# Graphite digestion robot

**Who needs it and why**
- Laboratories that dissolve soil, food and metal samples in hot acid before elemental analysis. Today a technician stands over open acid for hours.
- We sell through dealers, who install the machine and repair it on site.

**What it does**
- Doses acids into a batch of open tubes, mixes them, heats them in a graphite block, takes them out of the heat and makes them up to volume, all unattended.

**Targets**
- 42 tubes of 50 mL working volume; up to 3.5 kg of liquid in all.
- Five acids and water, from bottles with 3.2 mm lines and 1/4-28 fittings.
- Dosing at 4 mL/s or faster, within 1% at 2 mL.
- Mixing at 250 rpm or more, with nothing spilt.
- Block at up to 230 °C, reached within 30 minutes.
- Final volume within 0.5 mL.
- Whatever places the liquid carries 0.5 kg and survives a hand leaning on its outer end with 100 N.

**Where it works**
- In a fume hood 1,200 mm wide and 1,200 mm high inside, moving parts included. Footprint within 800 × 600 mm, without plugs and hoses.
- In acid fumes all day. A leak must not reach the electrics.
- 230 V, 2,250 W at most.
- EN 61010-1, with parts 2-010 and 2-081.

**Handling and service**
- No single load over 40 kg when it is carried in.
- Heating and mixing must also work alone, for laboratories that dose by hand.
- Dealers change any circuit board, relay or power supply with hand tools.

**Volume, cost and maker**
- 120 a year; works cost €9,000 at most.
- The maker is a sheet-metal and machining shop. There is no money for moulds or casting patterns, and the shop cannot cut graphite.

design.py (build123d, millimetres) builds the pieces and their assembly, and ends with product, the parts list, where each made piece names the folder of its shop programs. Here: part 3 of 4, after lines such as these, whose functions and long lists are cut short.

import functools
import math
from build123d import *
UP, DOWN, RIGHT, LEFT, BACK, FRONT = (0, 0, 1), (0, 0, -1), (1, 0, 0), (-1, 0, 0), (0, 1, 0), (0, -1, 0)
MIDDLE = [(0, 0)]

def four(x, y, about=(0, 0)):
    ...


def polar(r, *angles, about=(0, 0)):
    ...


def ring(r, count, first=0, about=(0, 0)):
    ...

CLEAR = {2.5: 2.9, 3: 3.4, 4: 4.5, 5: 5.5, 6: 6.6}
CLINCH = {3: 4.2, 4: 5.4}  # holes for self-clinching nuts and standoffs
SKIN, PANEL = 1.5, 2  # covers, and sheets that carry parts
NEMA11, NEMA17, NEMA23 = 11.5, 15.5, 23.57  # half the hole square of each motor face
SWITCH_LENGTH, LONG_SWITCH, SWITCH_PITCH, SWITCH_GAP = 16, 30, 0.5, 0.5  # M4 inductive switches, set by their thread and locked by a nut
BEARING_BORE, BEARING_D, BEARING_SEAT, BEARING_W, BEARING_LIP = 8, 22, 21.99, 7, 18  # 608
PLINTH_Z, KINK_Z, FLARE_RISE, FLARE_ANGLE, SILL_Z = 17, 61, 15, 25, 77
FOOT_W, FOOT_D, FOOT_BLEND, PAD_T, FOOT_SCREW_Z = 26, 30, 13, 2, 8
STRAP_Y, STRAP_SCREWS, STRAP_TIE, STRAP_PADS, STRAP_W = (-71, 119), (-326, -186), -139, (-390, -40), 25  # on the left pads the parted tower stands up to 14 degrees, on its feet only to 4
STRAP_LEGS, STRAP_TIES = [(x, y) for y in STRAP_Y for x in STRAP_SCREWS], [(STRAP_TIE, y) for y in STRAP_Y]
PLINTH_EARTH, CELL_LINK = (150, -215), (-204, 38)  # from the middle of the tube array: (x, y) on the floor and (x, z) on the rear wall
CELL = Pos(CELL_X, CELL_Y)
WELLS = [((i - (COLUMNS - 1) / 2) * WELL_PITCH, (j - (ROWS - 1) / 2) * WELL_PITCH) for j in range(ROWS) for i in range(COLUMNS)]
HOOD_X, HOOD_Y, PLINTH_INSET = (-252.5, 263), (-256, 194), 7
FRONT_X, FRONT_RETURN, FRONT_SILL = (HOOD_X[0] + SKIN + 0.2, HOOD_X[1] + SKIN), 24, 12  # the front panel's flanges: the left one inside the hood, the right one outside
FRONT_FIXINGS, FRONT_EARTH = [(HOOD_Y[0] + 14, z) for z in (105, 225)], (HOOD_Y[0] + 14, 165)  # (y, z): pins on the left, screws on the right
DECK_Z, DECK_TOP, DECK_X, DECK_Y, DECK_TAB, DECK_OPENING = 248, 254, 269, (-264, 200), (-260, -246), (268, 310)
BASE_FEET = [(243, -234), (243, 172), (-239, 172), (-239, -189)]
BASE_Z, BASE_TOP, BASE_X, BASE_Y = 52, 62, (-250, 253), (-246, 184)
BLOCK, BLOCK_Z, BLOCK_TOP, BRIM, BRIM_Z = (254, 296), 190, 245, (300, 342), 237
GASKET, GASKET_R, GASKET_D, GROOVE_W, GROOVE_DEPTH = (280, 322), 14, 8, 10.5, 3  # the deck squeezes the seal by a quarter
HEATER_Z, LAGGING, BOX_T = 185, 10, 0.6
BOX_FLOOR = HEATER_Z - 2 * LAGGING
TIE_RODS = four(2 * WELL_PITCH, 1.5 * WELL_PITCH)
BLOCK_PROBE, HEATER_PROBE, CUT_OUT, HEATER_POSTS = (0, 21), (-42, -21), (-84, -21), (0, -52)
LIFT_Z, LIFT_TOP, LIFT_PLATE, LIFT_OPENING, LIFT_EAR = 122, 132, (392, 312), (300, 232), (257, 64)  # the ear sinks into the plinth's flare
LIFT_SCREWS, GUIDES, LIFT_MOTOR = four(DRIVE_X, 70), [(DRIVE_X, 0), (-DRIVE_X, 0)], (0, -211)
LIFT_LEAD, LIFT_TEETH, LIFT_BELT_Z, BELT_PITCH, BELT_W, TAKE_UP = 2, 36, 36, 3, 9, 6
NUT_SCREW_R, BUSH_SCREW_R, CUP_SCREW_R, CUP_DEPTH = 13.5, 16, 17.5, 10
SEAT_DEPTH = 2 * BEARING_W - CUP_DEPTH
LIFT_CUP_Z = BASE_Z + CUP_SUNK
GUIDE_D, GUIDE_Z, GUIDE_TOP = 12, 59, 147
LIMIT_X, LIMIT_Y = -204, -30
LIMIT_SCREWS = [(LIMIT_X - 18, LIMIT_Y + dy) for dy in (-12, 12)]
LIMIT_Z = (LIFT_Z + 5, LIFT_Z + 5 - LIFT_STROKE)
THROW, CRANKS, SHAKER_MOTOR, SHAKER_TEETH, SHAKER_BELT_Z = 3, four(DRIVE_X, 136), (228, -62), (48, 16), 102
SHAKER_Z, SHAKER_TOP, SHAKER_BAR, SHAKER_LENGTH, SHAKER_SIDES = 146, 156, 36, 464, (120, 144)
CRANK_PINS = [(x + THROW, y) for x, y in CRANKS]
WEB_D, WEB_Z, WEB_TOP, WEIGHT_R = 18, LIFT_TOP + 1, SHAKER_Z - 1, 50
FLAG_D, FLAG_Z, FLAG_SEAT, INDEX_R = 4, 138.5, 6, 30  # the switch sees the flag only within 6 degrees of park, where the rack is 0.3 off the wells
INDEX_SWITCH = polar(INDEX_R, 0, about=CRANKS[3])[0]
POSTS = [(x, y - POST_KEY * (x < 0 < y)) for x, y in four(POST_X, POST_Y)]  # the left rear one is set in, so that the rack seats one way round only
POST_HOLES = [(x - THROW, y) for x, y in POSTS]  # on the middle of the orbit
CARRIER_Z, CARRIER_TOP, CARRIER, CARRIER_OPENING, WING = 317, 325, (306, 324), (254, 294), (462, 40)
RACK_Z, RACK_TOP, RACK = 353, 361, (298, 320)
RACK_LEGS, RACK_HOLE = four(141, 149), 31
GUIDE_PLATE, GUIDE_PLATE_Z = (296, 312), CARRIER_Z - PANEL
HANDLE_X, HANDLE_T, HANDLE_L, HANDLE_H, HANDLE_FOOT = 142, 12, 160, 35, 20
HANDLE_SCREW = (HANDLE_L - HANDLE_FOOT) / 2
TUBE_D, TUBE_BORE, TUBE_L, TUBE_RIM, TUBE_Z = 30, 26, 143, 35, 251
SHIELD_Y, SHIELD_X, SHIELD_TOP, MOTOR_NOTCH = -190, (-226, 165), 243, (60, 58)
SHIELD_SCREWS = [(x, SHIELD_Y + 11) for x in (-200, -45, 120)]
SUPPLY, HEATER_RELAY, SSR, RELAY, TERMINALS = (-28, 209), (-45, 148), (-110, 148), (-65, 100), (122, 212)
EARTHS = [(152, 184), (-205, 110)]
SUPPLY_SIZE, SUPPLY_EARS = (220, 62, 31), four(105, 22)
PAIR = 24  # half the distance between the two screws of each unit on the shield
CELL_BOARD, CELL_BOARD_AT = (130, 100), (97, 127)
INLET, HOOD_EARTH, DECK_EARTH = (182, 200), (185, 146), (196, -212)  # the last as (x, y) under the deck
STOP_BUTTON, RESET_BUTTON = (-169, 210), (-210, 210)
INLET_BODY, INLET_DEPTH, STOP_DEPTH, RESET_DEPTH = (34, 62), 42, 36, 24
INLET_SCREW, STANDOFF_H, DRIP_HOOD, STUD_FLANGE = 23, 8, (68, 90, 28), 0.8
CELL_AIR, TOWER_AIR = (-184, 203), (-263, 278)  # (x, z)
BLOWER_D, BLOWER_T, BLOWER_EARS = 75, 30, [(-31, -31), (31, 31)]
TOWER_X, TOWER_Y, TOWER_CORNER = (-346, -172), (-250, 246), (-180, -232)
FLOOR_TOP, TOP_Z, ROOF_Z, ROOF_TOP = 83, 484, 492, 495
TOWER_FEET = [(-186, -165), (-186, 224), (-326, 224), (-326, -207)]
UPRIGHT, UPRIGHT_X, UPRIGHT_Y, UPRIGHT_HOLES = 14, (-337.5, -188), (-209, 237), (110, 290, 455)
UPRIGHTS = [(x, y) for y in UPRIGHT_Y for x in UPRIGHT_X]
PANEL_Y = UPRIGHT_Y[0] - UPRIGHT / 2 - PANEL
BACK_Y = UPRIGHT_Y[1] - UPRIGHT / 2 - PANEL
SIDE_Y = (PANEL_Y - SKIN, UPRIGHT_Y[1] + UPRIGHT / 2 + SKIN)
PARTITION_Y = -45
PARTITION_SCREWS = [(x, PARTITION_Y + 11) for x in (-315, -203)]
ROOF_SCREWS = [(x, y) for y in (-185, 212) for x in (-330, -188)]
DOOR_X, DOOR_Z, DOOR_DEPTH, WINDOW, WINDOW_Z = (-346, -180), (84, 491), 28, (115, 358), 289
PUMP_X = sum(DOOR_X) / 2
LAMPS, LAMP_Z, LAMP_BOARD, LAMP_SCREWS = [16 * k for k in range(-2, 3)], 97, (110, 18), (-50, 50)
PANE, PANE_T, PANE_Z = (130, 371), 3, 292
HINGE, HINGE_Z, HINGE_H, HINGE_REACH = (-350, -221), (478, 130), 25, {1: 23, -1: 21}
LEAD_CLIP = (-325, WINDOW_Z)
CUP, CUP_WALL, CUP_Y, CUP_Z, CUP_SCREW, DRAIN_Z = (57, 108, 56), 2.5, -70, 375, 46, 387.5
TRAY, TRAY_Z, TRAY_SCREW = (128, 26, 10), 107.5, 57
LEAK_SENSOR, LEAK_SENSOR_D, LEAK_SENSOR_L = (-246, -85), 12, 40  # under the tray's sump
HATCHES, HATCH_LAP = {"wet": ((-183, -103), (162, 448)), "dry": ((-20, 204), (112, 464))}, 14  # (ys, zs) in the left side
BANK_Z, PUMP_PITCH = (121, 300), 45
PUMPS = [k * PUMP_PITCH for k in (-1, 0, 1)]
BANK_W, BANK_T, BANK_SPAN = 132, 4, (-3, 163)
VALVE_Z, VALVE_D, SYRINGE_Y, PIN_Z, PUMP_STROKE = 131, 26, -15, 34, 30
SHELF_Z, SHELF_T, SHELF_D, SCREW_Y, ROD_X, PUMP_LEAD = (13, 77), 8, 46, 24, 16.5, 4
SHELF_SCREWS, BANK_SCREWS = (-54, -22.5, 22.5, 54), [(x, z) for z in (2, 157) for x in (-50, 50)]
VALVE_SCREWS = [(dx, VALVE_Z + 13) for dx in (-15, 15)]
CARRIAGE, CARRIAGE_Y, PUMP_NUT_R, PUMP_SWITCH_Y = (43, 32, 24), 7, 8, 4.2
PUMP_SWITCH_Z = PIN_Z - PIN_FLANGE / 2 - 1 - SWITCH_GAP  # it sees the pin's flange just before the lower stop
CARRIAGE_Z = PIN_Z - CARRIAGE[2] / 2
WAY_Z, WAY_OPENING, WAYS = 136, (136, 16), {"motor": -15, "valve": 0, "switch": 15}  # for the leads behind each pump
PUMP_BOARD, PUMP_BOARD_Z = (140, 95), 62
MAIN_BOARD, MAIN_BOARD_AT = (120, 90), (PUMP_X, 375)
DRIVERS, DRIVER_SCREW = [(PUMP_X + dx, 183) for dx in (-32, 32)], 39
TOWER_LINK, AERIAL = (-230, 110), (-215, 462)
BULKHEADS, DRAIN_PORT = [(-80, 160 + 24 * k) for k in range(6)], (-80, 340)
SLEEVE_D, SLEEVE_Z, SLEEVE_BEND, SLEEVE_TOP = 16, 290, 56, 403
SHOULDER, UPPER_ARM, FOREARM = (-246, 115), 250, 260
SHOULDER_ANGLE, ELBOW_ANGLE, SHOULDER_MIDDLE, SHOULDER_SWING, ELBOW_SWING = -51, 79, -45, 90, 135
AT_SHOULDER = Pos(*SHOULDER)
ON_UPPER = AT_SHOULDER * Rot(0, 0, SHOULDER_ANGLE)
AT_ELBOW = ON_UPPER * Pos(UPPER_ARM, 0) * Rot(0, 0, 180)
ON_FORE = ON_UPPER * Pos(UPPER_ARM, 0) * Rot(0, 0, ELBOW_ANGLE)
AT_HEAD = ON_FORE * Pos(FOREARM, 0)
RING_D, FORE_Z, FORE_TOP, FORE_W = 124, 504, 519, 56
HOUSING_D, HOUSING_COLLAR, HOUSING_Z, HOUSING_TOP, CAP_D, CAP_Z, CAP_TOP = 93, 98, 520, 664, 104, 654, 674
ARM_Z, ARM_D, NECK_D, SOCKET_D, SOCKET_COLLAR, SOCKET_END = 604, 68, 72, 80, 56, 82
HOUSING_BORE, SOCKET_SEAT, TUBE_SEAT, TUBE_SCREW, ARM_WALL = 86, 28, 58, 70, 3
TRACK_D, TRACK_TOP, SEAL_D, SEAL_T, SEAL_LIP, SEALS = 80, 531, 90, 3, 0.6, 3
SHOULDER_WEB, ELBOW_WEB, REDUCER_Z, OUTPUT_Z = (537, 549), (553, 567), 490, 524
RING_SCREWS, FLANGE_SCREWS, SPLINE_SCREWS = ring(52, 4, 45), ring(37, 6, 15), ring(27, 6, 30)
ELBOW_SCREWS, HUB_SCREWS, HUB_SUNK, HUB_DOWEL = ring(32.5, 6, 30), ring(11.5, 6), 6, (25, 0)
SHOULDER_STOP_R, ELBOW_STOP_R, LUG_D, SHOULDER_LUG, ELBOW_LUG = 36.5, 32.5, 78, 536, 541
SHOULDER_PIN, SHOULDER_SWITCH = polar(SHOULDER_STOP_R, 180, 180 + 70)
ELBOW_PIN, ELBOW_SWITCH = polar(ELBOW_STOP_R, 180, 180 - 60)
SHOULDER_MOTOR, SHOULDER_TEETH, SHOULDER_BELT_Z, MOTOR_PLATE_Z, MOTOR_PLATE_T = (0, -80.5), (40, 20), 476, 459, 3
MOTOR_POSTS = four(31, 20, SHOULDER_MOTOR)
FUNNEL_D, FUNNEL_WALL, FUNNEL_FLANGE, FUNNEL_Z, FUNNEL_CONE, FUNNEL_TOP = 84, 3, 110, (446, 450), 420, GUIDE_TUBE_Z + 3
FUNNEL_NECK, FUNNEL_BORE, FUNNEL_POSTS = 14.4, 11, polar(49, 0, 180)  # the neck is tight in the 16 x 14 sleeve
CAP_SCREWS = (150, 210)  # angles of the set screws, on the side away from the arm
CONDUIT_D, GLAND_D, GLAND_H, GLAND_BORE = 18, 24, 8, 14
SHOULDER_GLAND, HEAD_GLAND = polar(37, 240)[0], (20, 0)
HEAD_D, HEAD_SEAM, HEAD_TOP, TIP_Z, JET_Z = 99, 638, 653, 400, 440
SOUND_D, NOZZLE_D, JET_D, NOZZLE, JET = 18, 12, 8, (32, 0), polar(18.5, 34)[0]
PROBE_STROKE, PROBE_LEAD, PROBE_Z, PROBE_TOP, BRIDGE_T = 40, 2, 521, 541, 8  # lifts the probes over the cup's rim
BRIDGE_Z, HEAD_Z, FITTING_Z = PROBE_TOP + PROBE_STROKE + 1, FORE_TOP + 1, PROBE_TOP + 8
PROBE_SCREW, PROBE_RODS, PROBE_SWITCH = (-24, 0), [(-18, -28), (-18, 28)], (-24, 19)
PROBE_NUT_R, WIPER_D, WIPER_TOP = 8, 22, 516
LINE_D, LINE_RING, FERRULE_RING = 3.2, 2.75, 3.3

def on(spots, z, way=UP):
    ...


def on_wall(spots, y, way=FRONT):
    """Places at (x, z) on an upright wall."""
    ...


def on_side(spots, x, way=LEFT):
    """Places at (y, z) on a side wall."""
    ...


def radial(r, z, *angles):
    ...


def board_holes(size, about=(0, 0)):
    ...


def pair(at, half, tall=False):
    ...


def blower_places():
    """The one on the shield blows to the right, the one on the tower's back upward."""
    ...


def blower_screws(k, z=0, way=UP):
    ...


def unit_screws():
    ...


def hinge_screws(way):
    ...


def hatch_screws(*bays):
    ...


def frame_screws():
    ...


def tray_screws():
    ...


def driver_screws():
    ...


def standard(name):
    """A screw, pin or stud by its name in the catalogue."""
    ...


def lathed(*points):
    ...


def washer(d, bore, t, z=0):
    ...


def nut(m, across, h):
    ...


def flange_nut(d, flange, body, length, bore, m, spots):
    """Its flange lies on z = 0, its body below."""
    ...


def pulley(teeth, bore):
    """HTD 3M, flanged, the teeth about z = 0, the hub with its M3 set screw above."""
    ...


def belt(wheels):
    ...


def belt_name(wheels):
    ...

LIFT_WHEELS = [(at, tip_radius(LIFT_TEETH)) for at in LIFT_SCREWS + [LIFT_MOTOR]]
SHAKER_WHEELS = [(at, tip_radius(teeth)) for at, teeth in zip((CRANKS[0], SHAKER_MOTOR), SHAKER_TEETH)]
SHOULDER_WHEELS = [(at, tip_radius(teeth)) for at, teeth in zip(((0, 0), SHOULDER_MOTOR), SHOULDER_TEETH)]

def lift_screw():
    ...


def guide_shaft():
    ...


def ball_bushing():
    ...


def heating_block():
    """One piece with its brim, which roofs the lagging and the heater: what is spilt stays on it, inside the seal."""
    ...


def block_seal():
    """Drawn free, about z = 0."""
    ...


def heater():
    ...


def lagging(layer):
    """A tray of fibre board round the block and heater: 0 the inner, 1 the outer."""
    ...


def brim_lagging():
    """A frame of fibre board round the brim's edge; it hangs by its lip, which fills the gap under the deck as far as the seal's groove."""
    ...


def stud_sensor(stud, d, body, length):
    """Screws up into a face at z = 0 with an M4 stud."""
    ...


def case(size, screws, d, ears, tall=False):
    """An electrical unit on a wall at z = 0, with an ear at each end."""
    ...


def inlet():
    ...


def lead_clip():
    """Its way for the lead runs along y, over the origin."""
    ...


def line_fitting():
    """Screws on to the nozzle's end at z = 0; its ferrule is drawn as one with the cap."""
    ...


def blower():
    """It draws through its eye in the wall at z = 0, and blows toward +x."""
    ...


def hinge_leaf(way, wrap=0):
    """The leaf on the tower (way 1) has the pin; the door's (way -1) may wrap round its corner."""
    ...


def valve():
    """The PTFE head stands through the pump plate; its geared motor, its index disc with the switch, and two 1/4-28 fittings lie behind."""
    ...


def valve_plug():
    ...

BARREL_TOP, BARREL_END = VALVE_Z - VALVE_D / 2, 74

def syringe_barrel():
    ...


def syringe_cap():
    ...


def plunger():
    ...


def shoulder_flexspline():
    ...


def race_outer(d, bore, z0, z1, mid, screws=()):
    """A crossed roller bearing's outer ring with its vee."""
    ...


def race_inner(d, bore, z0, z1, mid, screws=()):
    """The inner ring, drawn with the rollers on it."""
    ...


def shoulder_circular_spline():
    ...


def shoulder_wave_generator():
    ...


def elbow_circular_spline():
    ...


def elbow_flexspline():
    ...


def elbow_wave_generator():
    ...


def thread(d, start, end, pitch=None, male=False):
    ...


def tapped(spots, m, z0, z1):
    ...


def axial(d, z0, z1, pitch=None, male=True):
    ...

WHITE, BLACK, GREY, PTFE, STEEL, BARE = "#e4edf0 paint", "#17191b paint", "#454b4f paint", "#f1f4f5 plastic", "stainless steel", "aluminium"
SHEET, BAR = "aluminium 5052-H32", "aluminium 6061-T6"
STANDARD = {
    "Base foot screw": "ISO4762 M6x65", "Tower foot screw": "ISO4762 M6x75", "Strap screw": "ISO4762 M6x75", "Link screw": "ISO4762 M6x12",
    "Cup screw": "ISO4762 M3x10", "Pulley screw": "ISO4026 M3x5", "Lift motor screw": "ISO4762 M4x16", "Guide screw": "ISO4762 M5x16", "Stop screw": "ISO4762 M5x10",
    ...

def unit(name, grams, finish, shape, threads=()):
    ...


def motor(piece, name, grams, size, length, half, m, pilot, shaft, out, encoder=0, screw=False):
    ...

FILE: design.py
def wheel(teeth, bore, grams):
    return unit(f"HTD 3M pulley, {teeth} teeth, bore {bore}", grams, BARE, pulley(teeth, bore), [thread(3, (bore / 2 + 5, 0, 9.5), (bore / 2, 0, 9.5))])


def clinch_nut(m, d, h):
    return {"bought": f"CLINCH M{m}", "shape": lathed((m, -0.9), (CLINCH[m], -0.9), (CLINCH[m], 0), (d, 0), (d, h), (m, h))}


def switch(length):
    return unit(f"inductive switch M4 x 0.5 x {length}, 24 V NPN, senses any metal at 1 mm", 2, STEEL, lathed((0, 0), (4, 0), (4, -length), (0, -length)), axial(4, 0, -length, SWITCH_PITCH))


def panel_nut(m, across):
    return unit(f"panel nut M{m} x 1", 3, "grey plastic", nut(m, across, 4), axial(m, 0, 4, 1, False))

def bought_units():
    lift, pump, probe = "lead screw Tr12 x 2 with bronze flange nut, end machined", "NEMA 17 stepper 24 V 1 A 0.28 N m with lead screw Tr8 x 4 and nut", "NEMA 11 stepper 24 V 0.6 A 0.06 N m with lead screw Tr5 x 2 and nut"
    shoulder, elbow = "strain wave reducer SHF-17-50-2UH, hollow shaft", "strain wave reducer CSF-14-50-2UH, with an Oldham coupling in its wave generator"
    servo, syringe, rotary = "NEMA 17 closed-loop stepper 24 V 1.5 A 0.4 N m with encoder", "syringe 2.5 mL, 30 mm stroke, PTFE lined", "three-port PTFE rotary valve with stepper motor 24 V 0.3 A and optical index switch"
    ears = pair((0, 0), PAIR)
    return {
        "Bearing inner": {"bought": "BEARING 608", "shape": washer(12.5, BEARING_BORE, BEARING_W)},
        "Bearing outer": {"bought": "BEARING 608", "shape": lathed((13, 0), (21.4, 0), (BEARING_D, 0.3), (BEARING_D, BEARING_W - 0.3), (21.4, BEARING_W), (13, BEARING_W))},
        "Clinch nut": clinch_nut(4, 7.9, 2), "Small clinch nut": clinch_nut(3, 6.3, 1.5),
        "Tie nut": {"bought": "ISO4032 M6x1 A2", "shape": nut(6, 10, 5.2)},
        "Wave washer": {"bought": "DIN137 M6", "shape": washer(12, 6.4, 0.5)},
        "Lock nut": {"bought": "ISO4035 M6x1 A2", "shape": nut(6, 10, 3)},
        "Switch": switch(SWITCH_LENGTH), "Long switch": switch(LONG_SWITCH),
        "Switch nut": {"bought": "ISO4035 M4x0.5", "finish": STEEL, "shape": nut(4, 7, 2)},
        "Pad": unit("self-adhesive rubber ring 24 x 12 x 2", 0.8, "#d5dadc rubber", washer(24, 12, PAD_T)),
        # lift and shaker
        **motor("Lift", "NEMA 23 stepper 24 V 1.5 A 0.9 N m", 680, 57, 56, NEMA23, 4, 38.1, 8, 30),
        **motor("Shaker", "brushless servo motor 57 mm 24 V 60 W 0.2 N m with encoder and built-in position driver", 600, 57, 55, NEMA23, 4, 38.1, 8, 30, 18),
        "Lift screw": unit(lift, 90, STEEL, lift_screw()),
        "Lift nut": unit(lift, 60, "bronze", flange_nut(36, 5, 18, 19, 12.2, 4, ring(NUT_SCREW_R, 4, 45)), tapped(ring(NUT_SCREW_R, 4, 45), 4, 0, 5)),
        "Lift pulley": wheel(LIFT_TEETH, 8, 30), "Crank pulley": wheel(SHAKER_TEETH[0], 8, 52), "Shaker pulley": wheel(SHAKER_TEETH[1], 8, 8),
        "Lift belt": unit(belt_name(LIFT_WHEELS), 26, "black rubber", belt(LIFT_WHEELS)),
        "Shaker belt": unit(belt_name(SHAKER_WHEELS), 7, "black rubber", belt(SHAKER_WHEELS)),
        "Guide shaft": unit("hardened shaft 12 h6, tapped M5 at both ends", 74, "chrome", guide_shaft(), tapped(MIDDLE, 5, GUIDE_Z, GUIDE_Z + 12) + tapped(MIDDLE, 5, GUIDE_TOP, GUIDE_TOP - 12)),
        "Ball bushing": unit("flanged linear ball bushing LMK12UU", 76, STEEL, ball_bushing()),
        "Stop washer": unit("large washer 5.3 x 15 x 1.2", 1.4, STEEL, washer(15, 5.3, 1.2)),
        # heater; graphite comes cut and coated from the works that makes it
        "Heating block": unit("isostatic graphite digestion block, 42 wells 32 x 45, with acid-proof coat and thread inserts", 4950, "#c4cacc paint", heating_block(),
                              tapped(TIE_RODS, 6, BLOCK_Z, BLOCK_Z + 18) + tapped([BLOCK_PROBE, CUT_OUT], 4, BLOCK_Z, BLOCK_Z + 12)),
        "Block seal": {**unit("hollow FKM ring seal, cord 8 x 1, 250 C", 48, "black rubber", block_seal()), "material": "rubber FKM"},
        "Heater": unit("stainless-clad mica heating plate 230 V 2000 W", 1100, STEEL, heater(), tapped([HEATER_PROBE], 4, HEATER_Z, BLOCK_Z)),
        "Inner lagging": unit("glass fibre insulation tray, 10 mm", 220, "#e8e2c8 felt", lagging(0)),
        "Outer lagging": unit("mullite fibre insulation tray, 10 mm", 420, "#f4f2ec felt", lagging(1)),
        "Brim lagging": unit("mullite fibre insulation frame, 10 mm", 90, "#f4f2ec felt", brim_lagging()),
        "Ceramic spacer": unit("steatite spacer 12 x 6.4 x 20", 4, "white plastic", washer(12, 6.4, HEATER_Z - BOX_FLOOR)),
        "Block probe": unit("Pt100 probe, M4 x 10 stud, 400 C", 8, STEEL, stud_sensor(10, 9, 6, 30), axial(4, 0, 10)),
        "Heater probe": unit("Pt100 probe, M4 x 4.5 stud, 400 C", 7, STEEL, stud_sensor(4.5, 9, 6, 25), axial(4, 0, 4.5)),
        "Cut-out": unit("ceramic thermal cut-out 250 C 250 V 16 A, manual reset", 10, "white plastic", stud_sensor(10, 16, 15, 30), axial(4, 0, 10)),
        # electrics
        "Supply": unit("slim power supply 230 V to 24 V 350 W, potted, with mounting ears", 680, BARE, case(SUPPLY_SIZE, SUPPLY_EARS, CLEAR[4], 4)),
        "Solid-state relay": unit("solid-state relay 250 V 25 A", 90, "black plastic", case((58, 45, 24), ears, CLEAR[4], 4)),
        "Safety relay": unit("force-guided relay, 3 make contacts and 1 break contact 30 V 16 A, coil 24 V", 110, "#30507a plastic", case((58, 45, 30), ears, CLEAR[4], 4)),
        "Heater relay": unit("power relay, 2 contacts 250 V 25 A, coil 24 V, reinforced insulation 8 mm to the coil", 90, "black plastic", case((58, 45, 30), ears, CLEAR[4], 4)),
        "Terminal block": unit("terminal block, 3 poles, 250 V 25 A", 25, "grey plastic", case((58, 22, 16), ears, CLEAR[4], 4)),
        "Earth lug": unit("serrated ring terminal M4, tinned", 0.35, "brass", washer(9, 4.3, 0.8)),
        "Block lug": unit("serrated ring terminal M6", 0.7, "brass", washer(13, 6.4, 0.8)),
        "Deck stud": {**unit("weld stud ISO 13918 PT M4 x 10, AlMg3", 0.4, BARE, lathed((0, 0), (5.5, 0), (5.5, STUD_FLANGE), (4, STUD_FLANGE), (4, 10), (0, 10)), axial(4, STUD_FLANGE, 10)), "material": SHEET},
        "Panel pin": unit("self-clinching flush pilot pin 4 x 6, stainless", 0.6, STEEL, lathed((0, 0), (4.05, 0), (4.05, SKIN), (4, SKIN), (4, 4.5), (2.8, 6), (0, 6))),
        "Earth nut": {"bought": "ISO4032 M4x0.7 A2", "shape": nut(4, 7, 3.2)},
        "Inlet": unit("IEC C20 mains inlet 250 V 16 A with filter, and two-pole switch with circuit breaker 15 A", 120, "black plastic", inlet()),
        "Stop button": unit("emergency stop button 22 mm, latching, two break contacts", 45, "red plastic",
                            lathed((0, 22), (30, 22, 5), (30, 12), (18, 12), (18, 5), (28, 5), (28, 0), (22, 0), (22, -12), (20, -12), (20, -STOP_DEPTH), (0, -STOP_DEPTH)), axial(22, 0, -12, 1)),
        "Reset button": unit("push button 16 mm, one make contact 24 V 3 A", 10, "#2456a8 plastic",
                             lathed((0, 4), (13, 4), (13, 2), (19, 2), (19, 0), (16, 0), (16, -10), (14, -10), (14, -RESET_DEPTH), (0, -RESET_DEPTH)), axial(16, 0, -10, 1)),
        "Button nut": panel_nut(22, 27),
        "Link socket": unit("panel socket M16, 6 poles, 60 V 7 A", 15, STEEL, lathed((0, 2), (12, 2), (12, 9), (15, 9), (15, 3), (20, 3), (20, 0), (16, 0), (16, -12), (0, -12)), axial(16, 0, -12, 1)),
        "Socket nut": panel_nut(16, 19),
        "Aerial": unit("puck aerial 2.4 GHz on an M6 stud", 5, "black plastic", lathed((0, 14), (16, 14, 3), (16, 0), (6, 0), (6, -9), (0, -9)), axial(6, 0, -9)),
        "Aerial nut": {"bought": "ISO4032 M6x1 A2", "shape": nut(6, 10, 5.2)},
        "Blower": unit("centrifugal fan 75 x 30, 24 V 6 W, 25 m3/h, 150 Pa", 90, "black plastic", blower()),
        "Leak sensor": unit("capacitive liquid sensor M12 x 1 x 40, 24 V NPN, flush, senses through 3 mm of plastic", 20, "#d8b020 plastic",
                            lathed((0, 0), (LEAK_SENSOR_D, 0), (LEAK_SENSOR_D, -LEAK_SENSOR_L), (0, -LEAK_SENSOR_L)), axial(LEAK_SENSOR_D, 0, -LEAK_SENSOR_L, 1)),
        "Sensor nut": panel_nut(LEAK_SENSOR_D, 17),
        "Arm driver": unit("closed-loop stepper driver 24 V 3 A with ready output", 110, "black paint", case((55, 88, 21), pair((0, 0), DRIVER_SCREW, tall=True), CLEAR[3], 3, tall=True)),
        "Grommet": unit("rubber grommet 8 x 4.5", 1, "black rubber", lathed((4.5, -3.5), (11, -3.5), (11, -2), (8, -2), (8, 0), (11, 0), (11, 1.5), (4.5, 1.5))),
        "Sleeve grommet": unit("rubber grommet 20 x 16", 3, "black rubber", lathed((SLEEVE_D, -3.5), (26, -3.5), (26, -SKIN), (20, -SKIN), (20, 0), (26, 0), (26, 2), (SLEEVE_D, 2))),
        # door and fittings
        "Lead clip": unit("self-adhesive cable clip 16 x 10", 0.6, "black plastic", lead_clip()),
        "Upper hinge leaf": unit("wrap-round door hinge 25 mm", 14, WHITE, hinge_leaf(1)), "Upper hinge wing": unit("wrap-round door hinge 25 mm", 16, WHITE, hinge_leaf(-1, 11)),
        "Lower hinge leaf": unit("butt hinge 25 mm", 14, WHITE, hinge_leaf(1)), "Lower hinge wing": unit("butt hinge 25 mm", 13, WHITE, hinge_leaf(-1)),
        "Catch": unit("magnetic door catch, 8 N, on an M3 stud", 6, STEEL, lathed((0, -10), (3, -10), (3, 0), (7, 0), (7, 28), (0, 28)), axial(3, 0, -10)),
        "Lamp post": unit("self-adhesive nylon board pillar M3 x 6.5", 0.4, "white plastic", lathed((0, 0), (12, 0), (12, 1), (6, 1), (6, STANDOFF_H - SKIN), (3, STANDOFF_H - SKIN), (3, 1), (0, 1)), axial(3, STANDOFF_H - SKIN, 1, male=False)),
        "Striker": unit("self-adhesive striker disc 10 x 1, magnetic stainless", 0.6, STEEL, lathed((0, 0), (10, 0), (10, 1), (0, 1))),
        "Bulkhead": unit("PTFE bulkhead union M10 x 1 with 1/4-28 ports", 5, PTFE, lathed((3.3, 7), (9, 7), (9, 4), (15, 4), (15, 0), (10, 0), (10, -12), (3.3, -12)), axial(10, 0, -12, 1)),
        "Bulkhead nut": panel_nut(10, 13),
        "Drain barb": {**unit("PP weld-in barb for 5 mm hose", 1, PTFE, lathed((4, 14), (5, 14), (6, 10), (6, 4), (13, 4), (13, 0), (7.95, 0), (7.95, -CUP_WALL), (4, -CUP_WALL))), "material": "PP"},
        "Drain port": unit("PP bulkhead M10 x 1 with a 1/4-28 port and a barb for 5 mm hose", 2, PTFE,
                           lathed((4, 7), (9, 7), (9, 4), (15, 4), (15, 0), (10, 0), (10, -8), (6, -8), (6, -15), (5, -19), (4, -19)), axial(10, 0, -8, 1)),
        # pumps
        **motor("Pump", pump, 250, 42, 34, NEMA17, 3, 22, 8, 66, screw=True),
        "Pump nut": unit(pump, 10, "brass", flange_nut(22, 3.5, 10.2, 10, 8.2, 3, polar(PUMP_NUT_R, 45, 225)), tapped(polar(PUMP_NUT_R, 45, 225), 3, 0, 3.5)),
        "Valve": unit(rotary, 130, "#6d7478 plastic", valve(), [thread(3, (x, 0, z), (x, 8, z)) for x, z in VALVE_SCREWS] + [thread(6.35, (0, SYRINGE_Y, BARREL_TOP), (0, SYRINGE_Y, BARREL_TOP + 6), 0.907)]),
        "Valve plug": unit(rotary, 8, "#6d7478 plastic", valve_plug()),
        "Syringe barrel": unit(syringe, 11, "clear", syringe_barrel(), axial(6.35, BARREL_TOP, BARREL_TOP + 5.5, 0.907)),
        "Syringe cap": unit(syringe, 3, PTFE, syringe_cap()),
        "Plunger": unit(syringe, 7, PTFE, plunger()),
        "Thumb screw": unit("stainless thumb screw M4 x 14 with white knob", 4, PTFE, lathed((0, -14), (4, -14), (4, 0), (13, 0), (13, 7, 1), (0, 7)), axial(4, 0, -14)),
        # arm
        **motor("Shoulder", servo, 420, 42, 48, NEMA17, 3, 22, 5, 24, 20), **motor("Elbow", servo, 420, 42, 48, NEMA17, 3, 22, 5, 24, 20),
        "Shoulder flexspline": unit(shoulder, 170, STEEL, shoulder_flexspline()),
        "Shoulder bearing outer": unit(shoulder, 300, STEEL, race_outer(84, 60, REDUCER_Z + 5, REDUCER_Z + 22, REDUCER_Z + 14, FLANGE_SCREWS)),
        "Shoulder bearing inner": unit(shoulder, 150, STEEL, race_inner(59.94, 46, REDUCER_Z + 6, REDUCER_Z + 23, REDUCER_Z + 14)),
        "Shoulder circular spline": unit(shoulder, 220, STEEL, shoulder_circular_spline(), tapped(SPLINE_SCREWS, 3, SHOULDER_WEB[0], SHOULDER_WEB[0] - 10)),
        "Shoulder wave generator": unit(shoulder, 160, STEEL, shoulder_wave_generator()),
        "Shoulder pin": unit("hardened stainless dowel ISO 8734 6 m6 x 16", 3.5, STEEL, lathed((0, 0), (5.2, 0), (6.012, 0.6), (6.012, 15.4), (5.2, 16), (0, 16))),
        "Input pulley": wheel(SHOULDER_TEETH[0], 25, 30), "Shoulder pulley": wheel(SHOULDER_TEETH[1], 5, 10),
        "Shoulder belt": unit(belt_name(SHOULDER_WHEELS), 6, "black rubber", belt(SHOULDER_WHEELS)),
        "Elbow circular spline": unit(elbow, 170, STEEL, elbow_circular_spline()),
        "Elbow bearing outer": unit(elbow, 150, STEEL, race_outer(56, 42, OUTPUT_Z + 3, ELBOW_WEB[0] - 7, OUTPUT_Z + 8)),
        "Elbow bearing inner": unit(elbow, 130, STEEL, race_inner(41.94, 11, OUTPUT_Z, OUTPUT_Z + 12, OUTPUT_Z + 8, HUB_SCREWS), tapped(HUB_SCREWS, 4, OUTPUT_Z, OUTPUT_Z + 8)),
        "Elbow flexspline": unit(elbow, 20, STEEL, elbow_flexspline()),
        "Elbow wave generator": unit(elbow, 50, STEEL, elbow_wave_generator()),
        "Stop sleeve": unit("stainless spacer 8 x 4.2 x 5", 1.4, STEEL, washer(8, 4.2, 5)),
        "Gland": unit("knurled press-in swivel socket for 18 mm conduit", 3, PTFE, lathed((GLAND_BORE, -GLAND_H), (GLAND_D + 0.09, -GLAND_H), (GLAND_D + 0.09, 0), (CONDUIT_D + 0.2, 0), (CONDUIT_D + 0.2, 1.5 - GLAND_H), (GLAND_BORE, 1.5 - GLAND_H))),
        # head
        **motor("Probe", probe, 130, 28, 34, NEMA11, 2.5, 22, 5, 65, screw=True),
        "Probe nut": unit(probe, 6, "brass", flange_nut(21, 3, 8, 10, 5.2, 2.5, polar(PROBE_NUT_R, 90, 270)), tapped(polar(PROBE_NUT_R, 90, 270), 2.5, 0, 3)),
        "Level sensor": unit("ultrasonic level sensor M18 x 1, PTFE face, 24 V, gives the echo's time as a pulse, 0.1 mm", 35, "#d8b020 plastic",
                             lathed((0, 0.5), (14, 0.5), (14, 0), (SOUND_D, 0), (SOUND_D, 42), (10, 42), (10, 46), (0, 46)), axial(SOUND_D, 0, 42, 1)),
        "Line fitting": unit("PTFE multi-tube compression fitting M12 x 1, for five 3.2 mm lines", 5, PTFE, line_fitting(), axial(NOZZLE_D, -7, 0, 1, False)),
        "Jet fitting": unit("PTFE ferrule nut M8, for a 3.2 mm line", 2, PTFE, lathed((JET_D, -7), (12, -7), (12, 7, 1), (LINE_D, 7), (LINE_D, 0), (JET_D, 0)), axial(JET_D, -7, 0, male=False)),
    }


# ---------------------------------------------------------------- assembly

PLACES, SHAPES = {}, {}


def copies(name, places, within=Location()):
    """Places copies of a piece, and keeps their places for the order of assembly."""
    if name not in SHAPES:
        SHAPES[name] = standard(STANDARD[name]) if name in STANDARD else UNITS[name].pop("shape") if name in UNITS else globals()["make_" + folder(name)]()
    places = [within * p for p in places]
    PLACES.setdefault(name, []).extend(places)
    return [p * SHAPES[name] for p in places]


def folder(name):
    return name.lower().replace(" ", "_")


def each(name, first=1, last=None):
    return [f"{name}-{k}" for k in range(first, (last or len(PLACES[name])) + 1)]


def every(*names):
    return [copy for name in names for copy in each(name)]


def way_of(place, way=UP):
    return [round(v, 4) + 0.0 for v in (place * Pos(*way)).position - place.position]


def point(place, at=(0, 0, 0)):
    return [round(v, 3) for v in (place * Pos(*at)).position]


def put(what, way=UP, travel=60):
    return {"put": each(what) if what in list(PLACES) else [what] if isinstance(what, str) else what, "from": list(way), "travel": travel}


def screw_in(name, first=1, last=None, travel=40, sign=1):
    """Steps that bring fasteners in along their own axes."""
    ways = {}
    for copy in each(name, first, last):
        ways.setdefault(tuple(way_of(PLACES[name][int(copy.rpartition("-")[2]) - 1], (0, 0, sign))), []).append(copy)
    return [put(group, way, travel) for way, group in ways.items()]


def group(name, steps, way=UP, travel=200):
    return [{"group": name, "steps": steps}, put("@" + name, way, travel)]


def bearings(first, last):
    return each("Bearing inner", first, last) + each("Bearing outer", first, last)


def route(d, finish, *corners):
    """A cable through corners (body, point), each rounded to 3.5 diameters."""
    spots, through = [Vector(*p) for _, p in corners], []
    for k, (body, _) in enumerate(corners):
        before, after = (spots[k] - spots[k - 1] if k else None), (spots[k + 1] - spots[k] if k + 1 < len(spots) else None)
        if before is None or after is None or before.get_angle(after) < 1:
            stops = [(spots[k], after if before is None else before)]
        else:
            reach = min(3.5 * d * math.tan(math.radians(before.get_angle(after) / 2)), *[0.49 * leg.length * (1 + end) for leg, end in ((before, k == 1), (after, k == len(spots) - 2))])
            stops = [(spots[k] - before.normalized() * reach, before), (spots[k] + after.normalized() * reach, after)]
        through += [[body, [round(v, 2) for v in at], [round(v, 4) for v in way.normalized()]] for at, way in stops]
    return {"d": d, "finish": finish, "through": through}


def along(body, place, *points):
    return [(body, point(place, p)) for p in points]


def reach_for(x, y, tool=FOREARM + NOZZLE[0]):
    """Shoulder and elbow, from the pose as drawn, that bring the nozzle over x, y."""
    dx, dy = x - SHOULDER[0], y - SHOULDER[1]
    elbow = math.acos((dx * dx + dy * dy - UPPER_ARM**2 - tool**2) / (2 * UPPER_ARM * tool))
    shoulder = math.atan2(dy, dx) - math.atan2(tool * math.sin(elbow), UPPER_ARM + tool * math.cos(elbow))
    return {"shoulder": round(math.degrees(shoulder) - SHOULDER_ANGLE, 1), "elbow": round(math.degrees(elbow) - ELBOW_ANGLE, 1)}


if __name__ == "__main__":
    UNITS = bought_units()
    HERE, FLIP = [Location()], Rot(180, 0, 0)
    banks = [Pos(PUMP_X, PANEL_Y, z) for z in BANK_Z]
    pumps = [bank * Pos(x, 0) for bank in banks for x in PUMPS]
    in_banks, in_pumps = (lambda places: [b * p for b in banks for p in places]), (lambda places: [b * p for b in pumps for p in places])
    feet = [CELL * p for p in on(BASE_FEET, 0)] + on(TOWER_FEET, 0)
    cups = on(LIFT_SCREWS, LIFT_CUP_Z) + on(CRANKS[:1], LIFT_Z)
    bearing_places = [c * Pos(0, 0, SEAT_DEPTH - k * BEARING_W) for part in (cups[:4], cups[4:]) for k in (1, 2) for c in part] + on(CRANKS[1:], LIFT_TOP - BEARING_W) + on(CRANK_PINS, SHAKER_Z)
    lift_pulleys = on(LIFT_SCREWS, LIFT_BELT_Z, DOWN) + on([LIFT_MOTOR], LIFT_BELT_Z)
    pulleys = [(CELL * p, 8) for p in lift_pulleys + on(CRANKS[:1], SHAKER_BELT_Z, DOWN) + on([SHAKER_MOTOR], SHAKER_BELT_Z)] + [(AT_SHOULDER * p, d) for p, d in zip(on([(0, 0), SHOULDER_MOTOR], SHOULDER_BELT_Z, DOWN), (25, 5))]
    cell_board = CELL * on_wall([CELL_BOARD_AT], SHIELD_Y + PANEL - STANDOFF_H)[0]
    main_board = on_wall([MAIN_BOARD_AT], BACK_Y + PANEL - STANDOFF_H)[0]
    pump_boards = [p * Rot(0, 0, 180) for p in on_wall([(PUMP_X, z + PUMP_BOARD_Z) for z in BANK_Z], PARTITION_Y + STANDOFF_H, BACK)]
    board_feet = [b * p for b, size in ((cell_board, CELL_BOARD), (main_board, MAIN_BOARD), *[(b, PUMP_BOARD) for b in pump_boards]) for p in on(board_holes(size), 0)]
    lamp_feet = on_wall([(PUMP_X + x, LAMP_Z) for x in LAMP_SCREWS], TOWER_Y[0] + STANDOFF_H, BACK)
    blowers = [CELL * blower_places()[0], blower_places()[1]]
    rear_wall = HOOD_Y[1] - PLINTH_INSET
    sockets = [CELL * on_wall([CELL_LINK], rear_wall, BACK)[0], on_wall([TOWER_LINK], BACK_Y + PANEL, BACK)[0]]
    # Where the lugs lie on the earth studs of hood, plinth, front panel and deck
    earth_faces = [CELL * p for p in on_wall([HOOD_EARTH], HOOD_Y[1] - SKIN) + on([PLINTH_EARTH], PLINTH_Z + SKIN) + on_side([FRONT_EARTH], FRONT_X[0] + SKIN, RIGHT) + on([DECK_EARTH], DECK_Z - STUD_FLANGE, DOWN)]
    buttons = [CELL * p for p in on_side([STOP_BUTTON, RESET_BUTTON], HOOD_X[1], RIGHT)]
    small_nuts = {
        "Door": on_side(hinge_screws(-1), DOOR_X[0] + SKIN, RIGHT),
        "Left side": on_side(hinge_screws(1) + hatch_screws(*HATCHES), TOWER_X[0] + SKIN, RIGHT),
        "Hood": [CELL * p for p in on_wall(pair(INLET, INLET_SCREW), HOOD_Y[1] - SKIN) + on_side(FRONT_FIXINGS, HOOD_X[1] - SKIN)],
        "Shield": [CELL * p for p in blower_screws(0, -PANEL, DOWN)],
        "Partition": on(PARTITION_SCREWS, FLOOR_TOP + SKIN) + on(PARTITION_SCREWS, TOP_Z - SKIN, DOWN),
        "Tower back": on_wall(driver_screws(), BACK_Y + PANEL, BACK) + blower_screws(1, -PANEL, DOWN),
        "Pump panel": in_banks(on_wall(BANK_SCREWS, PANEL, BACK)) + on_wall(tray_screws(), PANEL_Y + PANEL, BACK),
    }
    clinched = [sheet for sheet, places in small_nuts.items() for _ in places]
    catch = (UPRIGHT_X[1], UPRIGHT_HOLES[1])
    switch_nuts = [
        *[CELL * p for p in on_side([(LIMIT_Y, z) for z in LIMIT_Z], LIMIT_X - PANEL) + on([INDEX_SWITCH], LIFT_TOP)], *in_pumps(on([(0, PUMP_SWITCH_Y)], SHELF_Z[0], DOWN)),
        ON_UPPER * Pos(*SHOULDER_SWITCH, SHOULDER_WEB[1]), AT_HEAD * Pos(*PROBE_SWITCH, BRIDGE_Z + BRIDGE_T), AT_ELBOW * Pos(*ELBOW_SWITCH, ELBOW_WEB[1]),
    ]
    under_nuts = BASE_Z - 0.5 - 5.2
    index_face = FLAG_Z - FLAG_D / 2 - SWITCH_GAP
    tees = [ON_UPPER, AT_ELBOW]
    along_arm = Pos(0, 0, ARM_Z) * Rot(0, 90, 0)

    assembly = Compound(children=[
        *copies("Base plate", HERE, CELL),  # Base plate
        *copies("Bearing inner", bearing_places, CELL),  # Bearing inner
        *copies("Bearing outer", bearing_places, CELL),  # Bearing outer
        *copies("Bearing cup", cups, CELL),  # Bearing cup
        *copies("Cup screw", [c * p for c in cups for p in on(ring(CUP_SCREW_R, 3, 90), -4, DOWN)], CELL),  # Cup screw
        *copies("Bearing spacer", [c * Pos(0, 0, -CUP_DEPTH - 4) for c in cups], CELL),  # Bearing spacer
        *copies("Lift screw", on(LIFT_SCREWS, 0), CELL),  # Lift screw
        *copies("Lift nut", on(LIFT_SCREWS, LIFT_Z, DOWN), CELL),  # Lift nut
        *copies("Lift motor", on([LIFT_MOTOR], BASE_TOP, DOWN), CELL),  # Lift motor
        *copies("Lift rotor", on([LIFT_MOTOR], BASE_TOP, DOWN), CELL),  # Lift rotor
        *copies("Lift motor screw", on(four(NEMA23, NEMA23, LIFT_MOTOR), BASE_Z, DOWN), CELL),  # Lift motor screw
        *copies("Lift pulley", lift_pulleys, CELL),  # Lift pulley
        *copies("Pulley screw", [p * radial(bore / 2 + 4.5, 9.5, 0)[0] for p, bore in pulleys]),  # Pulley screw
        *copies("Lift belt", on(MIDDLE, LIFT_BELT_Z), CELL),  # Lift belt
        *copies("Guide shaft", on(GUIDES, 0), CELL),  # Guide shaft
        *copies("Guide screw", on(GUIDES, BASE_Z, DOWN), CELL),  # Guide screw
        *copies("Lift buffer", on(GUIDES, BASE_TOP), CELL),  # Lift buffer
        *copies("Stop washer", on(GUIDES, GUIDE_TOP), CELL),  # Stop washer
        *copies("Stop screw", on(GUIDES, GUIDE_TOP + 1.2), CELL),  # Stop screw
        *copies("Limit bracket", HERE, CELL),  # Limit bracket
        *copies("Bracket screw", on(LIMIT_SCREWS + SHIELD_SCREWS, BASE_TOP + PANEL), CELL),  # Bracket screw
        *copies("Switch", on_side([(LIMIT_Y, z) for z in LIMIT_Z], -LIFT_PLATE[0] / 2 - SWITCH_GAP, RIGHT) + on([INDEX_SWITCH], index_face), CELL),  # Switch
        *copies("Lift plate", HERE, CELL),  # Lift plate
        *copies("Nut screw", on([p for s in LIFT_SCREWS for p in ring(NUT_SCREW_R, 4, 45, s)], LIFT_TOP), CELL),  # Nut screw
        *copies("Ball bushing", on(GUIDES, 0), CELL),  # Ball bushing
        *copies("Bushing screw", on([p for s in GUIDES for p in ring(BUSH_SCREW_R, 4, 45, s)], LIFT_Z - 2, DOWN), CELL),  # Bushing screw
        *copies("Shaker motor", on([SHAKER_MOTOR], LIFT_TOP, DOWN), CELL),  # Shaker motor
        *copies("Shaker rotor", on([SHAKER_MOTOR], LIFT_TOP, DOWN), CELL),  # Shaker rotor
        *copies("Shaker motor screw", on(four(NEMA23, NEMA23, SHAKER_MOTOR), LIFT_Z, DOWN), CELL),  # Shaker motor screw
        *copies("Crank pulley", [pulleys[5][0]]),  # Crank pulley
        *copies("Shaker pulley", [pulleys[6][0]]),  # Shaker pulley
        *copies("Shaker belt", on(MIDDLE, SHAKER_BELT_Z), CELL),  # Shaker belt
        *copies("Drive crank", on(CRANKS[:1], 0), CELL),  # Drive crank
        *copies("Idler crank", on(CRANKS[1:], 0), CELL),  # Idler crank
        *copies("Index flag", radial(WEB_D / 2 - FLAG_SEAT, FLAG_Z, 0), CELL * Pos(*CRANKS[3])),  # Index flag
        *copies("Crank screw", on(CRANK_PINS, SHAKER_Z + BEARING_W) + on(CRANKS[1:], LIFT_TOP - BEARING_W, DOWN), CELL),  # Crank screw
        *copies("Counterweight", on(CRANKS[:1], 0), CELL),  # Counterweight
        *copies("Weight screw", radial(WEB_D / 2 + 7.5, (WEB_Z + WEB_TOP) / 2, 0), CELL * Pos(*CRANKS[0])),  # Weight screw
        *copies("Shaker frame", HERE, CELL),  # Shaker frame
        *copies("Post", on(POSTS, SHAKER_TOP), CELL),  # Post
        *copies("Post screw", on(POSTS, SHAKER_Z, DOWN), CELL),  # Post screw
        *copies("Heating block", HERE, CELL),  # Heating block
        *copies("Tie rod", on(TIE_RODS, BLOCK_Z + 16), CELL),  # Tie rod
        *copies("Heater", HERE, CELL),  # Heater
        *copies("Block probe", on([BLOCK_PROBE], BLOCK_Z), CELL),  # Block probe
        *copies("Heater probe", on([HEATER_PROBE], HEATER_Z), CELL),  # Heater probe
        *copies("Cut-out", on([CUT_OUT], BLOCK_Z), CELL),  # Cut-out
        *copies("Ceramic spacer", on(TIE_RODS, BOX_FLOOR), CELL),  # Ceramic spacer
        *copies("Inner lagging", HERE, CELL),  # Inner lagging
        *copies("Outer lagging", HERE, CELL),  # Outer lagging
        *copies("Heater box", HERE, CELL),  # Heater box
        *copies("Pedestal leg", on(TIE_RODS, BASE_TOP), CELL),  # Pedestal leg
        *copies("Wave washer", on(TIE_RODS, BASE_Z, DOWN), CELL),  # Wave washer
        *copies("Tie nut", on(TIE_RODS, BASE_Z - 0.5, DOWN), CELL),  # Tie nut
        *copies("Block seal", on(MIDDLE, BLOCK_TOP - GROOVE_DEPTH + GASKET_D / 2), CELL),  # Block seal
        *copies("Brim lagging", HERE, CELL),  # Brim lagging
        *copies("Block lug", on(TIE_RODS[:1], under_nuts, DOWN), CELL),  # Block lug
        *copies("Lock nut", on(TIE_RODS[:1], under_nuts - 0.8, DOWN) + on(TIE_RODS[1:], under_nuts, DOWN), CELL),  # Lock nut
        *copies("Shield", HERE, CELL),  # Shield
        *copies("Supply", on_wall([SUPPLY], SHIELD_Y), CELL),  # Supply
        *copies("Solid-state relay", on_wall([SSR], SHIELD_Y), CELL),  # Solid-state relay
        *copies("Safety relay", on_wall([RELAY], SHIELD_Y), CELL),  # Safety relay
        *copies("Heater relay", on_wall([HEATER_RELAY], SHIELD_Y), CELL),  # Heater relay
        *copies("Terminal block", on_wall([TERMINALS], SHIELD_Y), CELL),  # Terminal block
        *copies("Unit screw", on_wall(unit_screws(), SHIELD_Y - 4), CELL),  # Unit screw
        *copies("Earth lug", earth_faces + [CELL * p for p in on_wall(EARTHS, SHIELD_Y)]),  # Earth lug
        *copies("Earth screw", on_wall(EARTHS, SHIELD_Y - 0.8), CELL),  # Earth screw
        *copies("Standoff", [p * Pos(0, 0, -STANDOFF_H) for p in board_feet]),  # Standoff
        *copies("Board screw", [p * Pos(0, 0, 1.6) for p in board_feet + lamp_feet]),  # Board screw
        *copies("Digestion board", [cell_board]),  # Digestion board
        *copies("Deck", HERE, CELL),  # Deck
        *copies("Deck screw", on(BASE_FEET, DECK_TOP), CELL),  # Deck screw
        *copies("Deck stud", on([DECK_EARTH], DECK_Z, DOWN), CELL),  # Deck stud
        *copies("Post rim", on(POST_HOLES, 0), CELL),  # Post rim
        *copies("Hood", HERE, CELL),  # Hood
        *copies("Front panel", HERE, CELL),  # Front panel
        *copies("Panel pin", on_side(FRONT_FIXINGS, HOOD_X[0], RIGHT), CELL),  # Panel pin

        *copies("Earth stud", [p * Pos(0, 0, -SKIN) for p in earth_faces[:3]]),  # Earth stud
        *copies("Earth nut", [p * Pos(0, 0, 0.8) for p in earth_faces]),  # Earth nut
        *copies("Pillar", on(BASE_FEET, BASE_TOP), CELL),  # Pillar
        *copies("Drip hood", HERE, CELL),  # Drip hood
        *copies("Inlet", on_wall([INLET], HOOD_Y[1] + SKIN, BACK), CELL),  # Inlet
        *copies("Inlet screw", on_wall(pair(INLET, INLET_SCREW), HOOD_Y[1] + SKIN + 3, BACK), CELL),  # Inlet screw
        *copies("Stop button", buttons[:1]),  # Stop button
        *copies("Button nut", [buttons[0] * Pos(0, 0, -SKIN) * FLIP]),  # Button nut
        *copies("Reset button", buttons[1:]),  # Reset button
        *copies("Link socket", sockets),  # Link socket
        *copies("Socket nut", [p * Pos(0, 0, -t) * FLIP for p, t in zip(sockets + buttons[1:], (SKIN, PANEL, SKIN))]),  # Socket nut
        *copies("Blower", blowers),  # Blower
        *copies("Blower screw", [b * p for b in blowers for p in on(BLOWER_EARS, 4)]),  # Blower screw
        *copies("Air spigot", [CELL * on_wall([CELL_AIR], HOOD_Y[1], BACK)[0], *on_wall([TOWER_AIR], BACK_Y + PANEL, BACK)]),  # Air spigot
        *copies("Air duct", on_wall([CELL_AIR], 0, BACK), CELL),  # Air duct
        *copies("Base leg", on(BASE_FEET, PLINTH_Z + SKIN), CELL),  # Base leg
        *copies("Base plinth", HERE, CELL),  # Base plinth
        *copies("Foot", [p * Rot(0, 0, 180 * (k % 4 < 2)) for k, p in enumerate(feet)]),  # Foot
        *copies("Base foot screw", on(BASE_FEET, FOOT_SCREW_Z, DOWN), CELL),  # Base foot screw
        *copies("Pad", feet + on([(x, y) for x in STRAP_PADS for y in STRAP_Y], 0)),  # Pad
        *copies("Clinch nut", on_wall(unit_screws() + EARTHS, SHIELD_Y + PANEL, BACK), CELL),  # Clinch nut
        *copies("Small clinch nut", [p for places in small_nuts.values() for p in places]),  # Small clinch nut
        *copies("Link strap", on([(0, y) for y in STRAP_Y], 0)),  # Link strap
        *copies("Strap screw", on(STRAP_LEGS, FOOT_SCREW_Z, DOWN)),  # Strap screw
        *copies("Link screw", on(STRAP_TIES, PLINTH_Z + SKIN)),  # Link screw
        *copies("Collar", on(POSTS, DECK_TOP), CELL),  # Collar
        *copies("Carrier", HERE, CELL),  # Carrier
        *copies("Guide plate", HERE, CELL),  # Guide plate
        *copies("Rack plate", HERE, CELL),  # Rack plate
        *copies("Rack leg", on(RACK_LEGS, CARRIER_TOP), CELL),  # Rack leg
        *copies("Rack screw", on(RACK_LEGS, GUIDE_PLATE_Z, DOWN), CELL),  # Rack screw
        *copies("Handle", on(pair((0, 0), HANDLE_X), RACK_TOP), CELL),  # Handle
        *copies("Handle screw", on(four(HANDLE_X, HANDLE_SCREW), RACK_Z, DOWN), CELL),  # Handle screw
        *copies("Tube", on(WELLS, TUBE_Z), CELL),  # Tube
        *copies("Tower floor", HERE),  # Tower floor
        *copies("Upright", on(UPRIGHTS, 0)),  # Upright
        *copies("Upright screw", on(UPRIGHTS, SILL_Z, DOWN) + on(UPRIGHTS, ROOF_Z)),  # Upright screw
        *copies("Tower leg", on(TOWER_FEET + STRAP_LEGS, PLINTH_Z + SKIN)),  # Tower leg
        *copies("Tower plinth", HERE),  # Tower plinth
        *copies("Tower foot screw", on(TOWER_FEET, FOOT_SCREW_Z, DOWN)),  # Tower foot screw
        *copies("Tower back", HERE),  # Tower back
        *copies("Panel screw", on_wall(frame_screws(), BACK_Y) + on_wall(frame_screws(), SIDE_Y[1], BACK)),  # Panel screw
        *copies("Main board", [main_board]),  # Main board
        *copies("Arm driver", on_wall(DRIVERS, BACK_Y)),  # Arm driver
        *copies("Driver screw", on_wall(driver_screws(), BACK_Y - 3)),  # Driver screw
        *copies("Bulkhead", on_side(BULKHEADS, TOWER_X[0])),  # Bulkhead
        *copies("Drain port", on_side([DRAIN_PORT], TOWER_X[0])),  # Drain port
        *copies("Bulkhead nut", on_side(BULKHEADS + [DRAIN_PORT], TOWER_X[0] + SKIN, RIGHT)),  # Bulkhead nut
        *copies("Aerial", on_wall([AERIAL], BACK_Y + PANEL, BACK)),  # Aerial
        *copies("Aerial nut", on_wall([AERIAL], BACK_Y)),  # Aerial nut
        *copies("Partition", HERE),  # Partition
        *copies("Way seal", [p * Rot(0, 0, turn) for p in on_wall([(PUMP_X, z + WAY_Z) for z in BANK_Z], PARTITION_Y) for turn in (0, 180)]),  # Way seal
        *copies("Sleeve grommet", on_wall([(SHOULDER[0], SLEEVE_Z)], PARTITION_Y)),  # Sleeve grommet
        *copies("Leak tray", HERE),  # Leak tray
        *copies("Leak sensor", on([LEAK_SENSOR], FLOOR_TOP - 0.3)),  # Leak sensor
        *copies("Sensor nut", on([LEAK_SENSOR], SILL_Z, DOWN)),  # Sensor nut
        *copies("Pump board", pump_boards),  # Pump board
        *copies("Grommet", [p for y in (PARTITION_Y, PANEL_Y) for p in on_wall([(PUMP_X, LAMP_Z)], y)]),  # Grommet
        *copies("Floor screw", on(PARTITION_SCREWS, SILL_Z, DOWN)),  # Floor screw
        *copies("Top plate", HERE),  # Top plate
        *copies("Partition screw", on(PARTITION_SCREWS, ROOF_Z)),  # Partition screw
        *copies("Roof", HERE),  # Roof
        *copies("Roof screw", on(ROOF_SCREWS, ROOF_TOP)),  # Roof screw
        *copies("Pump panel", HERE),  # Pump panel
        *copies("Drip tray", [Pos(PUMP_X, PANEL_Y, TRAY_Z)]),  # Drip tray
        *copies("Tray screw", on_wall(tray_screws(), PANEL_Y - TRAY[1])),  # Tray screw
        *copies("Left side", HERE),  # Left side
        *copies("Wet cover", HERE),  # Wet cover
        *copies("Dry cover", HERE),  # Dry cover
        *copies("Cover screw", [CELL * p for p in on_side(FRONT_FIXINGS, FRONT_X[1], RIGHT)] + on_side(hatch_screws(*HATCHES), TOWER_X[0] - SKIN)),  # Cover screw
        *copies("Right side", HERE),  # Right side
        *copies("Splash strip", HERE),  # Splash strip
        *copies("Front screw", on_wall([p for p in frame_screws() if p != catch], SIDE_Y[0])),  # Front screw
        *copies("Catch", on_wall([catch], SIDE_Y[0])),  # Catch
        *copies("Waste cup", [Pos(TOWER_X[1], CUP_Y, CUP_Z)]),  # Waste cup
        *copies("Waste cup screw", on_side(pair((CUP_Y, CUP_Z + 40), CUP_SCREW), TOWER_X[1] - SKIN)),  # Waste cup screw
        *copies("Drain barb", on_side([(CUP_Y, DRAIN_Z)], TOWER_X[1])),  # Drain barb
        *copies("Door", HERE),  # Door
        *copies("Pane", on_wall([(PUMP_X, PANE_Z)], TOWER_Y[0] + SKIN, BACK)),  # Pane
        *copies("Striker", on_wall([catch], TOWER_Y[0] + SKIN, BACK)),  # Striker
        *copies("Lead clip", on_wall([LEAD_CLIP], TOWER_Y[0] + SKIN + PANE_T, BACK)),  # Lead clip
        *copies("Lamp post", [p * Pos(0, 0, SKIN - STANDOFF_H) for p in lamp_feet]),  # Lamp post
        *copies("Lamp board", on_wall([(PUMP_X, LAMP_Z)], TOWER_Y[0] + STANDOFF_H + 1.6)),  # Lamp board
        *copies("Upper hinge leaf", on([HINGE], HINGE_Z[0])),  # Upper hinge leaf
        *copies("Upper hinge wing", on([HINGE], HINGE_Z[0])),  # Upper hinge wing
        *copies("Lower hinge leaf", on([HINGE], HINGE_Z[1])),  # Lower hinge leaf
        *copies("Lower hinge wing", on([HINGE], HINGE_Z[1])),  # Lower hinge wing
        *copies("Hinge screw", on_side(hinge_screws(1) + hinge_screws(-1), DOOR_X[0] - 3)),  # Hinge screw
        *copies("Pump plate", banks),  # Pump plate
        *copies("Pump shelf", in_banks([Pos(0, 0, z) for z in SHELF_Z])),  # Pump shelf
        *copies("Shelf screw", in_banks(on_wall([(x, z + SHELF_T / 2) for z in SHELF_Z for x in SHELF_SCREWS], -BANK_T))),  # Shelf screw
        *copies("Bank screw", in_banks(on_wall(BANK_SCREWS, -BANK_T))),  # Bank screw
        *copies("Pump motor", in_pumps(on([(0, SCREW_Y)], SHELF_Z[1] + SHELF_T, DOWN))),  # Pump motor
        *copies("Pump screw shaft", in_pumps(on([(0, SCREW_Y)], SHELF_Z[1] + SHELF_T, DOWN))),  # Pump screw shaft
        *copies("Pump motor screw", in_pumps(on(four(NEMA17, NEMA17, (0, SCREW_Y)), SHELF_Z[1], DOWN))),  # Pump motor screw
        *copies("Pump nut", in_pumps(on([(0, SCREW_Y)], CARRIAGE_Z + CARRIAGE[2]))),  # Pump nut
        *copies("Pump nut screw", in_pumps(on(polar(PUMP_NUT_R, 45, 225, about=(0, SCREW_Y)), CARRIAGE_Z + 3, DOWN))),  # Pump nut screw
        *copies("Pump rod", in_pumps(on(pair((0, SCREW_Y), ROD_X), SHELF_Z[0] + 1))),  # Pump rod
        *copies("Pump carriage", in_pumps(on([(0, SCREW_Y)], CARRIAGE_Z))),  # Pump carriage
        *copies("Pump pin", in_pumps(on_wall([(0, PIN_Z)], CARRIAGE_Y))),  # Pump pin
        *copies("Switch", in_pumps(on([(0, PUMP_SWITCH_Y)], PUMP_SWITCH_Z))),  # Switch
        *copies("Switch nut", switch_nuts),  # Switch nut
        *copies("Valve", pumps),  # Valve
        *copies("Valve plug", in_pumps(on_wall([(0, VALVE_Z)], -26))),  # Valve plug
        *copies("Valve screw", in_pumps(on_wall(VALVE_SCREWS, -BANK_T))),  # Valve screw
        *copies("Syringe barrel", in_pumps([Pos(0, SYRINGE_Y)])),  # Syringe barrel
        *copies("Syringe cap", in_pumps([Pos(0, SYRINGE_Y)])),  # Syringe cap
        *copies("Plunger", in_pumps([Pos(0, SYRINGE_Y)])),  # Plunger
        *copies("Thumb screw", in_pumps(on_wall([(0, PIN_Z)], SYRINGE_Y - 3))),  # Thumb screw
        *copies("Shoulder ring", [AT_SHOULDER]),  # Shoulder ring
        *copies("Ring screw", on(RING_SCREWS, TOP_Z, DOWN), AT_SHOULDER),  # Ring screw
        *copies("Shoulder flexspline", [AT_SHOULDER]),  # Shoulder flexspline
        *copies("Shoulder bearing outer", [AT_SHOULDER]),  # Shoulder bearing outer
        *copies("Shoulder bearing inner", [ON_UPPER]),  # Shoulder bearing inner
        *copies("Shoulder circular spline", [ON_UPPER]),  # Shoulder circular spline
        *copies("Shoulder wave generator", [AT_SHOULDER]),  # Shoulder wave generator
        *copies("Flange screw", on(FLANGE_SCREWS, REDUCER_Z, DOWN), AT_SHOULDER),  # Flange screw
        *copies("Input pulley", [pulleys[7][0]]),  # Input pulley
        *copies("Shoulder pulley", [pulleys[8][0]]),  # Shoulder pulley
        *copies("Shoulder belt", on(MIDDLE, SHOULDER_BELT_Z), AT_SHOULDER),  # Shoulder belt
        *copies("Motor plate", on([SHOULDER_MOTOR], MOTOR_PLATE_Z), AT_SHOULDER),  # Motor plate
        *copies("Motor post", on(MOTOR_POSTS, MOTOR_PLATE_Z + MOTOR_PLATE_T), AT_SHOULDER),  # Motor post
        *copies("Motor post screw", on(MOTOR_POSTS, MOTOR_PLATE_Z, DOWN), AT_SHOULDER),  # Motor post screw
        *copies("Post top screw", on(MOTOR_POSTS + FUNNEL_POSTS, ROOF_Z), AT_SHOULDER),  # Post top screw
        *copies("Funnel post", on(FUNNEL_POSTS, FUNNEL_Z[1]), AT_SHOULDER),  # Funnel post
        *copies("Funnel", [AT_SHOULDER]),  # Funnel
        *copies("Funnel screw", on(FUNNEL_POSTS, FUNNEL_Z[0], DOWN), AT_SHOULDER),  # Funnel screw
        *copies("Shoulder motor", on([SHOULDER_MOTOR], MOTOR_PLATE_Z), AT_SHOULDER),  # Shoulder motor
        *copies("Shoulder rotor", on([SHOULDER_MOTOR], MOTOR_PLATE_Z), AT_SHOULDER),  # Shoulder rotor
        *copies("Shoulder motor screw", on(four(NEMA17, NEMA17, SHOULDER_MOTOR), MOTOR_PLATE_Z + MOTOR_PLATE_T), AT_SHOULDER),  # Shoulder motor screw
        *copies("Shoulder housing", [ON_UPPER]),  # Shoulder housing
        *copies("Spline screw", on(SPLINE_SCREWS, SHOULDER_WEB[1]), ON_UPPER),  # Spline screw
        *copies("Shoulder pin", on([SHOULDER_PIN], TRACK_TOP + 1), ON_UPPER),  # Shoulder pin
        *copies("Switch", on([SHOULDER_SWITCH], SHOULDER_LUG + SWITCH_GAP, DOWN), ON_UPPER),  # Switch
        *copies("Guide tube", [ON_UPPER]),  # Guide tube
        *copies("Joint seal", [tee * Pos(0, 0, HOUSING_Z + 1 + k * SEAL_T) for tee in tees for k in reversed(range(SEALS))]),  # Joint seal
        *copies("Arm socket", [tee * along_arm for tee in tees]),  # Arm socket
        *copies("Arm tube", [ON_UPPER * along_arm]),  # Arm tube
        *copies("Arm screw", [tee * along_arm * p for tee in tees for p in radial(SOCKET_D / 2, TUBE_SCREW, 0, 180)]),  # Arm screw
        *copies("Shoulder cap", [ON_UPPER]),  # Shoulder cap
        *copies("Elbow cap", [AT_ELBOW * Rot(0, 0, 150)]),  # Elbow cap
        *copies("Cap screw", [at * p for at in (ON_UPPER, AT_ELBOW * Rot(0, 0, 150)) for p in radial(HOUSING_D / 2 + 5, CAP_Z + 6, *CAP_SCREWS)]),  # Cap screw
        *copies("Gland", [ON_UPPER * Pos(*SHOULDER_GLAND, CAP_TOP), AT_HEAD * Pos(*HEAD_GLAND, HEAD_TOP)]),  # Gland
        *copies("Elbow housing", [AT_ELBOW]),  # Elbow housing
        *copies("Elbow motor", on(MIDDLE, ELBOW_WEB[1], DOWN), AT_ELBOW),  # Elbow motor
        *copies("Elbow rotor", on(MIDDLE, ELBOW_WEB[1], DOWN), AT_ELBOW),  # Elbow rotor
        *copies("Elbow motor screw", on(four(NEMA17, NEMA17), ELBOW_WEB[0] + 6, DOWN), AT_ELBOW),  # Elbow motor screw
        *copies("Elbow circular spline", [AT_ELBOW]),  # Elbow circular spline
        *copies("Elbow bearing outer", [AT_ELBOW]),  # Elbow bearing outer
        *copies("Elbow bearing inner", [ON_FORE]),  # Elbow bearing inner
        *copies("Elbow flexspline", [ON_FORE]),  # Elbow flexspline
        *copies("Elbow wave generator", [AT_ELBOW]),  # Elbow wave generator
        *copies("Elbow screw", on(ELBOW_SCREWS, ELBOW_WEB[0] - 7, DOWN), AT_ELBOW),  # Elbow screw
        *copies("Stop sleeve", on([ELBOW_PIN], ELBOW_LUG), AT_ELBOW),  # Stop sleeve
        *copies("Elbow stop screw", on([ELBOW_PIN], ELBOW_LUG, DOWN), AT_ELBOW),  # Elbow stop screw
        *copies("Long switch", on([ELBOW_SWITCH], ELBOW_LUG + SWITCH_GAP, DOWN), AT_ELBOW),  # Long switch
        *copies("Elbow hub", [ON_FORE]),  # Elbow hub
        *copies("Hub dowel", on([HUB_DOWEL], FORE_TOP - 6), ON_FORE),  # Hub dowel
        *copies("Forearm", [ON_FORE]),  # Forearm
